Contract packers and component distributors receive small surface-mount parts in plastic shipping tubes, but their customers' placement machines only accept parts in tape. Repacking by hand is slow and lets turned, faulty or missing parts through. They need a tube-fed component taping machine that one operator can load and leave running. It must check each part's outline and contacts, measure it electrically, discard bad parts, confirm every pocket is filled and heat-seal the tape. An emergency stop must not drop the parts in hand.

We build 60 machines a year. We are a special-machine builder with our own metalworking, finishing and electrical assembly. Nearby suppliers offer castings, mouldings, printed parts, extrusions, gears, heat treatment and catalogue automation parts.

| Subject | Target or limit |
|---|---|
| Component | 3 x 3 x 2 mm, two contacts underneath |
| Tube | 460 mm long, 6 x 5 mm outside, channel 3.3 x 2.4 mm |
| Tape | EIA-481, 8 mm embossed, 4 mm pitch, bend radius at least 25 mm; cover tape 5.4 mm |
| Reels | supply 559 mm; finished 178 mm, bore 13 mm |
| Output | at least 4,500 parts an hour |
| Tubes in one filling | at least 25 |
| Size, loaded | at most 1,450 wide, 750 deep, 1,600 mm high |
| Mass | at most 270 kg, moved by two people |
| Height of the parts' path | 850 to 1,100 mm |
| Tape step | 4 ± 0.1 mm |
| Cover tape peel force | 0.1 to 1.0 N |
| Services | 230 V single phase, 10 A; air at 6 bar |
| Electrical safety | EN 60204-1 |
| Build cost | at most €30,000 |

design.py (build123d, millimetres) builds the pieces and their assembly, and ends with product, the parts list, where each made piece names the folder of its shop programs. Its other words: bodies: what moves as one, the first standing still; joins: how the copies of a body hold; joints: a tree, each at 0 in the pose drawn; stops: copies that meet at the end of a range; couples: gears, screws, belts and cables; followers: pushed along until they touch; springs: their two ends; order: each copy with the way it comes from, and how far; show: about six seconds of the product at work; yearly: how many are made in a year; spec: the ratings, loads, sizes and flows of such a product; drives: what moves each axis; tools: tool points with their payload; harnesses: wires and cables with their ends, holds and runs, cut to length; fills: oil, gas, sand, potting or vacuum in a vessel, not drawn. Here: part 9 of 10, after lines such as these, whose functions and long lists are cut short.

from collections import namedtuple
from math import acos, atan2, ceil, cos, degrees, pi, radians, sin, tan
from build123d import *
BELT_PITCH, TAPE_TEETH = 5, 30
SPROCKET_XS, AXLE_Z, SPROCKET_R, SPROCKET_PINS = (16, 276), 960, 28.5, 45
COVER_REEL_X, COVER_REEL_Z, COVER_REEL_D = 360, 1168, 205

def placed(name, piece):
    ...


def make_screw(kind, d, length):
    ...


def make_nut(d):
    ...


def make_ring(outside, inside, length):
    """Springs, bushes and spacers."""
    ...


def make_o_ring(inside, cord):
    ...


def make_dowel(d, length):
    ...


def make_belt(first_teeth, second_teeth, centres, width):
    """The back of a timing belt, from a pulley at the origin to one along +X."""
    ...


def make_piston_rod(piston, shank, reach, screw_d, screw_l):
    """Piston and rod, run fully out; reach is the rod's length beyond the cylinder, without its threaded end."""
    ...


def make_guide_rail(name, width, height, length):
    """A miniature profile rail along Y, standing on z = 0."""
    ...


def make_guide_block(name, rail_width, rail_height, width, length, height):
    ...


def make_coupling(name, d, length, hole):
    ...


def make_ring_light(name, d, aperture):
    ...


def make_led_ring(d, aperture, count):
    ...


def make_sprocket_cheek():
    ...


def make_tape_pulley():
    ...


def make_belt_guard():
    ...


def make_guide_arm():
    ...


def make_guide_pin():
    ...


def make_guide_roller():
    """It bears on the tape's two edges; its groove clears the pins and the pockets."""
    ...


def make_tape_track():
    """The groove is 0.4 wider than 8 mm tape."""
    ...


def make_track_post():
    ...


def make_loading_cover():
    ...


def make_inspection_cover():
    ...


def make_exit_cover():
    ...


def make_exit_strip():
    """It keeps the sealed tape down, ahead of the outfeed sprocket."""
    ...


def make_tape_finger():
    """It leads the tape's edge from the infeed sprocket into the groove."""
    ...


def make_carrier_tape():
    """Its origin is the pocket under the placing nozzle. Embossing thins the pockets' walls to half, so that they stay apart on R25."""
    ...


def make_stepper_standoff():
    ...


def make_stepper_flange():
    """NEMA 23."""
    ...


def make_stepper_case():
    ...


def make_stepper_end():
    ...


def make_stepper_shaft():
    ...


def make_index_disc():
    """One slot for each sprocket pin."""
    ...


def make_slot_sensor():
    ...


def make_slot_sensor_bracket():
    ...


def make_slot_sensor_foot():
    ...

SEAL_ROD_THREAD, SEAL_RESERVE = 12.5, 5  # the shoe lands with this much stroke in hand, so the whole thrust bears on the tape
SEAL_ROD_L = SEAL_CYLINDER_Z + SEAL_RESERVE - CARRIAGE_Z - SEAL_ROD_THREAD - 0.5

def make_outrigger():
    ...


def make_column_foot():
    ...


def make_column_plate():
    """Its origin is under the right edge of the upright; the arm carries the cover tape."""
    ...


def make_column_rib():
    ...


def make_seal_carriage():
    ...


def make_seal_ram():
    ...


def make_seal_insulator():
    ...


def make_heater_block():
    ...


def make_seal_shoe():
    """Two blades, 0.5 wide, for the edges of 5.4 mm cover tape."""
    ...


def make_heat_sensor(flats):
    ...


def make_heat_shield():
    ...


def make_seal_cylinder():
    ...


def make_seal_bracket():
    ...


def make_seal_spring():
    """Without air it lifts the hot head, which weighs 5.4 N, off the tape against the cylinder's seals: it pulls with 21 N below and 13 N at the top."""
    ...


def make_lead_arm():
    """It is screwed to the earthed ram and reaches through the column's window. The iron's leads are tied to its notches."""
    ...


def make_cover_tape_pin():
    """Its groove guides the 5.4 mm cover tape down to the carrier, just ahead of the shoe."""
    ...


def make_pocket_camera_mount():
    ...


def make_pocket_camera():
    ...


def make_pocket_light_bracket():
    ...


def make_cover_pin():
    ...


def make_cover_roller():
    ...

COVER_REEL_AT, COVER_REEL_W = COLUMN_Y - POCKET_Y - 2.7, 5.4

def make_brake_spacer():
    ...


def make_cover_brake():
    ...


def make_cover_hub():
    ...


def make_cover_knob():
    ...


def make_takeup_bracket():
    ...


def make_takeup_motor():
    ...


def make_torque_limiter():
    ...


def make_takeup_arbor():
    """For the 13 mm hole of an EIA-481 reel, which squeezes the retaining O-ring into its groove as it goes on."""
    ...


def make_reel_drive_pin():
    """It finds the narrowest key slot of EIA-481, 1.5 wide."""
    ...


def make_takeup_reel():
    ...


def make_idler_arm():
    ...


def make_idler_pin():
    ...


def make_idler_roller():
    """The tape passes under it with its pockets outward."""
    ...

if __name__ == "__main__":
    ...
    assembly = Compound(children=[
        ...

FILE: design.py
        *placed("Sprocket cheek", make_sprocket_cheek()),  # Sprocket cheek
        *placed("Tape pulley", make_tape_pulley()),  # Tape pulley
        *placed("Tape belt", make_belt(TAPE_TEETH, TAPE_TEETH, SPROCKET_XS[1] - SPROCKET_XS[0], 10)),  # Tape belt
        *placed("Belt guard", make_belt_guard()),  # Belt guard
        *placed("Guide arm", make_guide_arm()),  # Guide arm
        *placed("Guide pin", make_guide_pin()),  # Guide pin
        *placed("Guide roller", make_guide_roller()),  # Guide roller
        *placed("Track post", make_track_post()),  # Track post
        *placed("Tape track", make_tape_track()),  # Tape track
        *placed("Loading cover", make_loading_cover()),  # Loading cover
        *placed("Inspection cover", make_inspection_cover()),  # Inspection cover
        *placed("Exit cover", make_exit_cover()),  # Exit cover
        *placed("Exit strip", make_exit_strip()),  # Exit strip
        *placed("Tape finger", make_tape_finger()),  # Tape finger
        *placed("Carrier tape", make_carrier_tape()),  # Carrier tape
        *placed("Stepper standoff", make_stepper_standoff()),  # Stepper standoff
        *placed("Stepper flange", make_stepper_flange()),  # Stepper flange
        *placed("Stepper case", make_stepper_case()),  # Stepper case
        *placed("Stepper end", make_stepper_end()),  # Stepper end
        *placed("Stepper shaft", make_stepper_shaft()),  # Stepper shaft
        *placed("Stepper coupling", make_coupling("Stepper coupling", 20, 28, 8)),  # Stepper coupling
        *placed("Index disc", make_index_disc()),  # Index disc
        *placed("Slot sensor foot", make_slot_sensor_foot()),  # Slot sensor foot
        *placed("Slot sensor bracket", make_slot_sensor_bracket()),  # Slot sensor bracket
        *placed("Slot sensor", make_slot_sensor()),  # Slot sensor
        *placed("Outrigger", make_outrigger()),  # Outrigger
        *placed("Column foot", make_column_foot()),  # Column foot
        *placed("Column rib", make_column_rib()),  # Column rib
        *placed("Column plate", make_column_plate()),  # Column plate
        *placed("Column washer", make_ring(15, 5.3, 2)),  # Column washer
        *placed("Seal rail", make_guide_rail("Seal rail", 9, 6.5, 70)),  # Seal rail
        *placed("Seal block", make_guide_block("Seal block", 9, 6.5, 20, 29, 10)),  # Seal block
        *placed("Seal carriage", make_seal_carriage()),  # Seal carriage
        *placed("Seal ram", make_seal_ram()),  # Seal ram
        *placed("Seal insulator", make_seal_insulator()),  # Seal insulator
        *placed("Heater block", make_heater_block()),  # Heater block
        *placed("Seal shoe", make_seal_shoe()),  # Seal shoe
        *placed("Heat shield", make_heat_shield()),  # Heat shield
        *placed("Cartridge heater", make_dowel(6, 32)),  # Cartridge heater
        *placed("Thermocouple", make_heat_sensor(6)),  # Thermocouple
        *placed("Thermal cut-out", make_heat_sensor(7)),  # Thermal cut-out
        *placed("Seal bracket", make_seal_bracket()),  # Seal bracket
        *placed("Seal spring", make_seal_spring()),  # Seal spring
        *placed("Lead arm", make_lead_arm()),  # Lead arm
        *placed("Seal cylinder", make_seal_cylinder()),  # Seal cylinder
        *placed("Seal rod", make_piston_rod(12, 6, SEAL_ROD_L, 5, SEAL_ROD_THREAD)),  # Seal rod
        *placed("Seal rod nut", make_nut(5)),  # Seal rod nut
        *placed("Pocket camera mount", make_pocket_camera_mount()),  # Pocket camera mount
        *placed("Pocket camera", make_pocket_camera()),  # Pocket camera
        *placed("Pocket light bracket", make_pocket_light_bracket()),  # Pocket light bracket
        *placed("Pocket light", make_ring_light("Pocket light", 30, 12)),  # Pocket light
        *placed("Pocket light diodes", make_led_ring(30, 12, 10)),  # Pocket light diodes
        *placed("Cover tape pin", make_cover_tape_pin()),  # Cover tape pin
        *placed("Cover pin", make_cover_pin()),  # Cover pin
        *placed("Cover roller", make_cover_roller()),  # Cover roller
        *placed("Brake spacer", make_brake_spacer()),  # Brake spacer
        *placed("Cover brake", make_cover_brake()),  # Cover brake
        *placed("Cover brake shaft", make_dowel(8, 28)),  # Cover brake shaft
        *placed("Cover hub", make_cover_hub()),  # Cover hub
        *placed("Cover reel", make_ring(COVER_REEL_D, 38.2, COVER_REEL_W)),  # Cover reel
        *placed("Cover knob", make_cover_knob()),  # Cover knob
        *placed("Takeup bracket", make_takeup_bracket()),  # Takeup bracket
        *placed("Takeup motor", make_takeup_motor()),  # Takeup motor
        *placed("Takeup motor shaft", make_dowel(6, 37)),  # Takeup motor shaft
        *placed("Torque limiter", make_torque_limiter()),  # Torque limiter
        *placed("Takeup arbor", make_takeup_arbor()),  # Takeup arbor
        *placed("Reel drive pin", make_reel_drive_pin()),  # Reel drive pin
        *placed("Takeup reel", make_takeup_reel()),  # Takeup reel
        *placed("Reel retainer", make_o_ring(10, 2)),  # Reel retainer
        *placed("Idler arm", make_idler_arm()),  # Idler arm
        *placed("Idler pin", make_idler_pin()),  # Idler pin
        *placed("Idler roller", make_idler_roller()),  # Idler roller
        *placed("Button screw M3x6", make_screw("Button", 3, 6)),  # Button screw M3x6
        *placed("Button screw M3x8", make_screw("Button", 3, 8)),  # Button screw M3x8
        *placed("Button screw M3x12", make_screw("Button", 3, 12)),  # Button screw M3x12
        *placed("Button screw M3x16", make_screw("Button", 3, 16)),  # Button screw M3x16
        *placed("Button screw M4x6", make_screw("Button", 4, 6)),  # Button screw M4x6
        *placed("Button screw M4x8", make_screw("Button", 4, 8)),  # Button screw M4x8
        *placed("Button screw M4x12", make_screw("Button", 4, 12)),  # Button screw M4x12
        *placed("Button screw M4x20", make_screw("Button", 4, 20)),  # Button screw M4x20
        *placed("Button screw M5x8", make_screw("Button", 5, 8)),  # Button screw M5x8
        *placed("Cap screw M2x6", make_screw("Cap", 2, 6)),  # Cap screw M2x6
        *placed("Cap screw M2x16", make_screw("Cap", 2, 16)),  # Cap screw M2x16
        *placed("Cap screw M2.5x10", make_screw("Cap", 2.5, 10)),  # Cap screw M2.5x10
        *placed("Cap screw M2.5x12", make_screw("Cap", 2.5, 12)),  # Cap screw M2.5x12
        *placed("Cap screw M3x8", make_screw("Cap", 3, 8)),  # Cap screw M3x8
        *placed("Cap screw M3x10", make_screw("Cap", 3, 10)),  # Cap screw M3x10
        *placed("Cap screw M3x12", make_screw("Cap", 3, 12)),  # Cap screw M3x12
        *placed("Cap screw M3x16", make_screw("Cap", 3, 16)),  # Cap screw M3x16
        *placed("Cap screw M3x20", make_screw("Cap", 3, 20)),  # Cap screw M3x20
        *placed("Cap screw M3x30", make_screw("Cap", 3, 30)),  # Cap screw M3x30
        *placed("Cap screw M4x12", make_screw("Cap", 4, 12)),  # Cap screw M4x12
        *placed("Cap screw M4x14", make_screw("Cap", 4, 14)),  # Cap screw M4x14
        *placed("Cap screw M4x16", make_screw("Cap", 4, 16)),  # Cap screw M4x16
        *placed("Cap screw M4x20", make_screw("Cap", 4, 20)),  # Cap screw M4x20
        *placed("Cap screw M4x30", make_screw("Cap", 4, 30)),  # Cap screw M4x30
        *placed("Cap screw M4x45", make_screw("Cap", 4, 45)),  # Cap screw M4x45
        *placed("Cap screw M5x12", make_screw("Cap", 5, 12)),  # Cap screw M5x12
        *placed("Cap screw M5x20", make_screw("Cap", 5, 20)),  # Cap screw M5x20
        *placed("Cap screw M5x25", make_screw("Cap", 5, 25)),  # Cap screw M5x25
        *placed("Cap screw M6x14", make_screw("Cap", 6, 14)),  # Cap screw M6x14
        *placed("Cap screw M6x16", make_screw("Cap", 6, 16)),  # Cap screw M6x16
        *placed("Cap screw M6x20", make_screw("Cap", 6, 20)),  # Cap screw M6x20
        *placed("Cap screw M8x25", make_screw("Cap", 8, 25)),  # Cap screw M8x25
        *placed("Countersunk screw M3x12", make_screw("Countersunk", 3, 12)),  # Countersunk screw M3x12
        *placed("Countersunk screw M3x14", make_screw("Countersunk", 3, 14)),  # Countersunk screw M3x14
        *placed("Countersunk screw M4x12", make_screw("Countersunk", 4, 12)),  # Countersunk screw M4x12
        *placed("Countersunk screw M4x16", make_screw("Countersunk", 4, 16)),  # Countersunk screw M4x16
        *placed("Countersunk screw M5x16", make_screw("Countersunk", 5, 16)),  # Countersunk screw M5x16
        *placed("Countersunk screw M5x25", make_screw("Countersunk", 5, 25)),  # Countersunk screw M5x25
        *placed("Countersunk screw M8x20", make_screw("Countersunk", 8, 20)),  # Countersunk screw M8x20
        *placed("Set screw M3x5", make_screw("Set", 3, 5)),  # Set screw M3x5
        *placed("Set screw M4x3", make_screw("Set", 4, 3)),  # Set screw M4x3
        *placed("Set screw M4x5", make_screw("Set", 4, 5)),  # Set screw M4x5
        *placed("Set screw M4x8", make_screw("Set", 4, 8)),  # Set screw M4x8
        *placed("Set screw M5x6", make_screw("Set", 5, 6)),  # Set screw M5x6
        *placed("Set screw M6x20", make_screw("Set", 6, 20)),  # Set screw M6x20
    ])

product = {
    "name": "Tube-fed component taping machine",
    "yearly": 60,
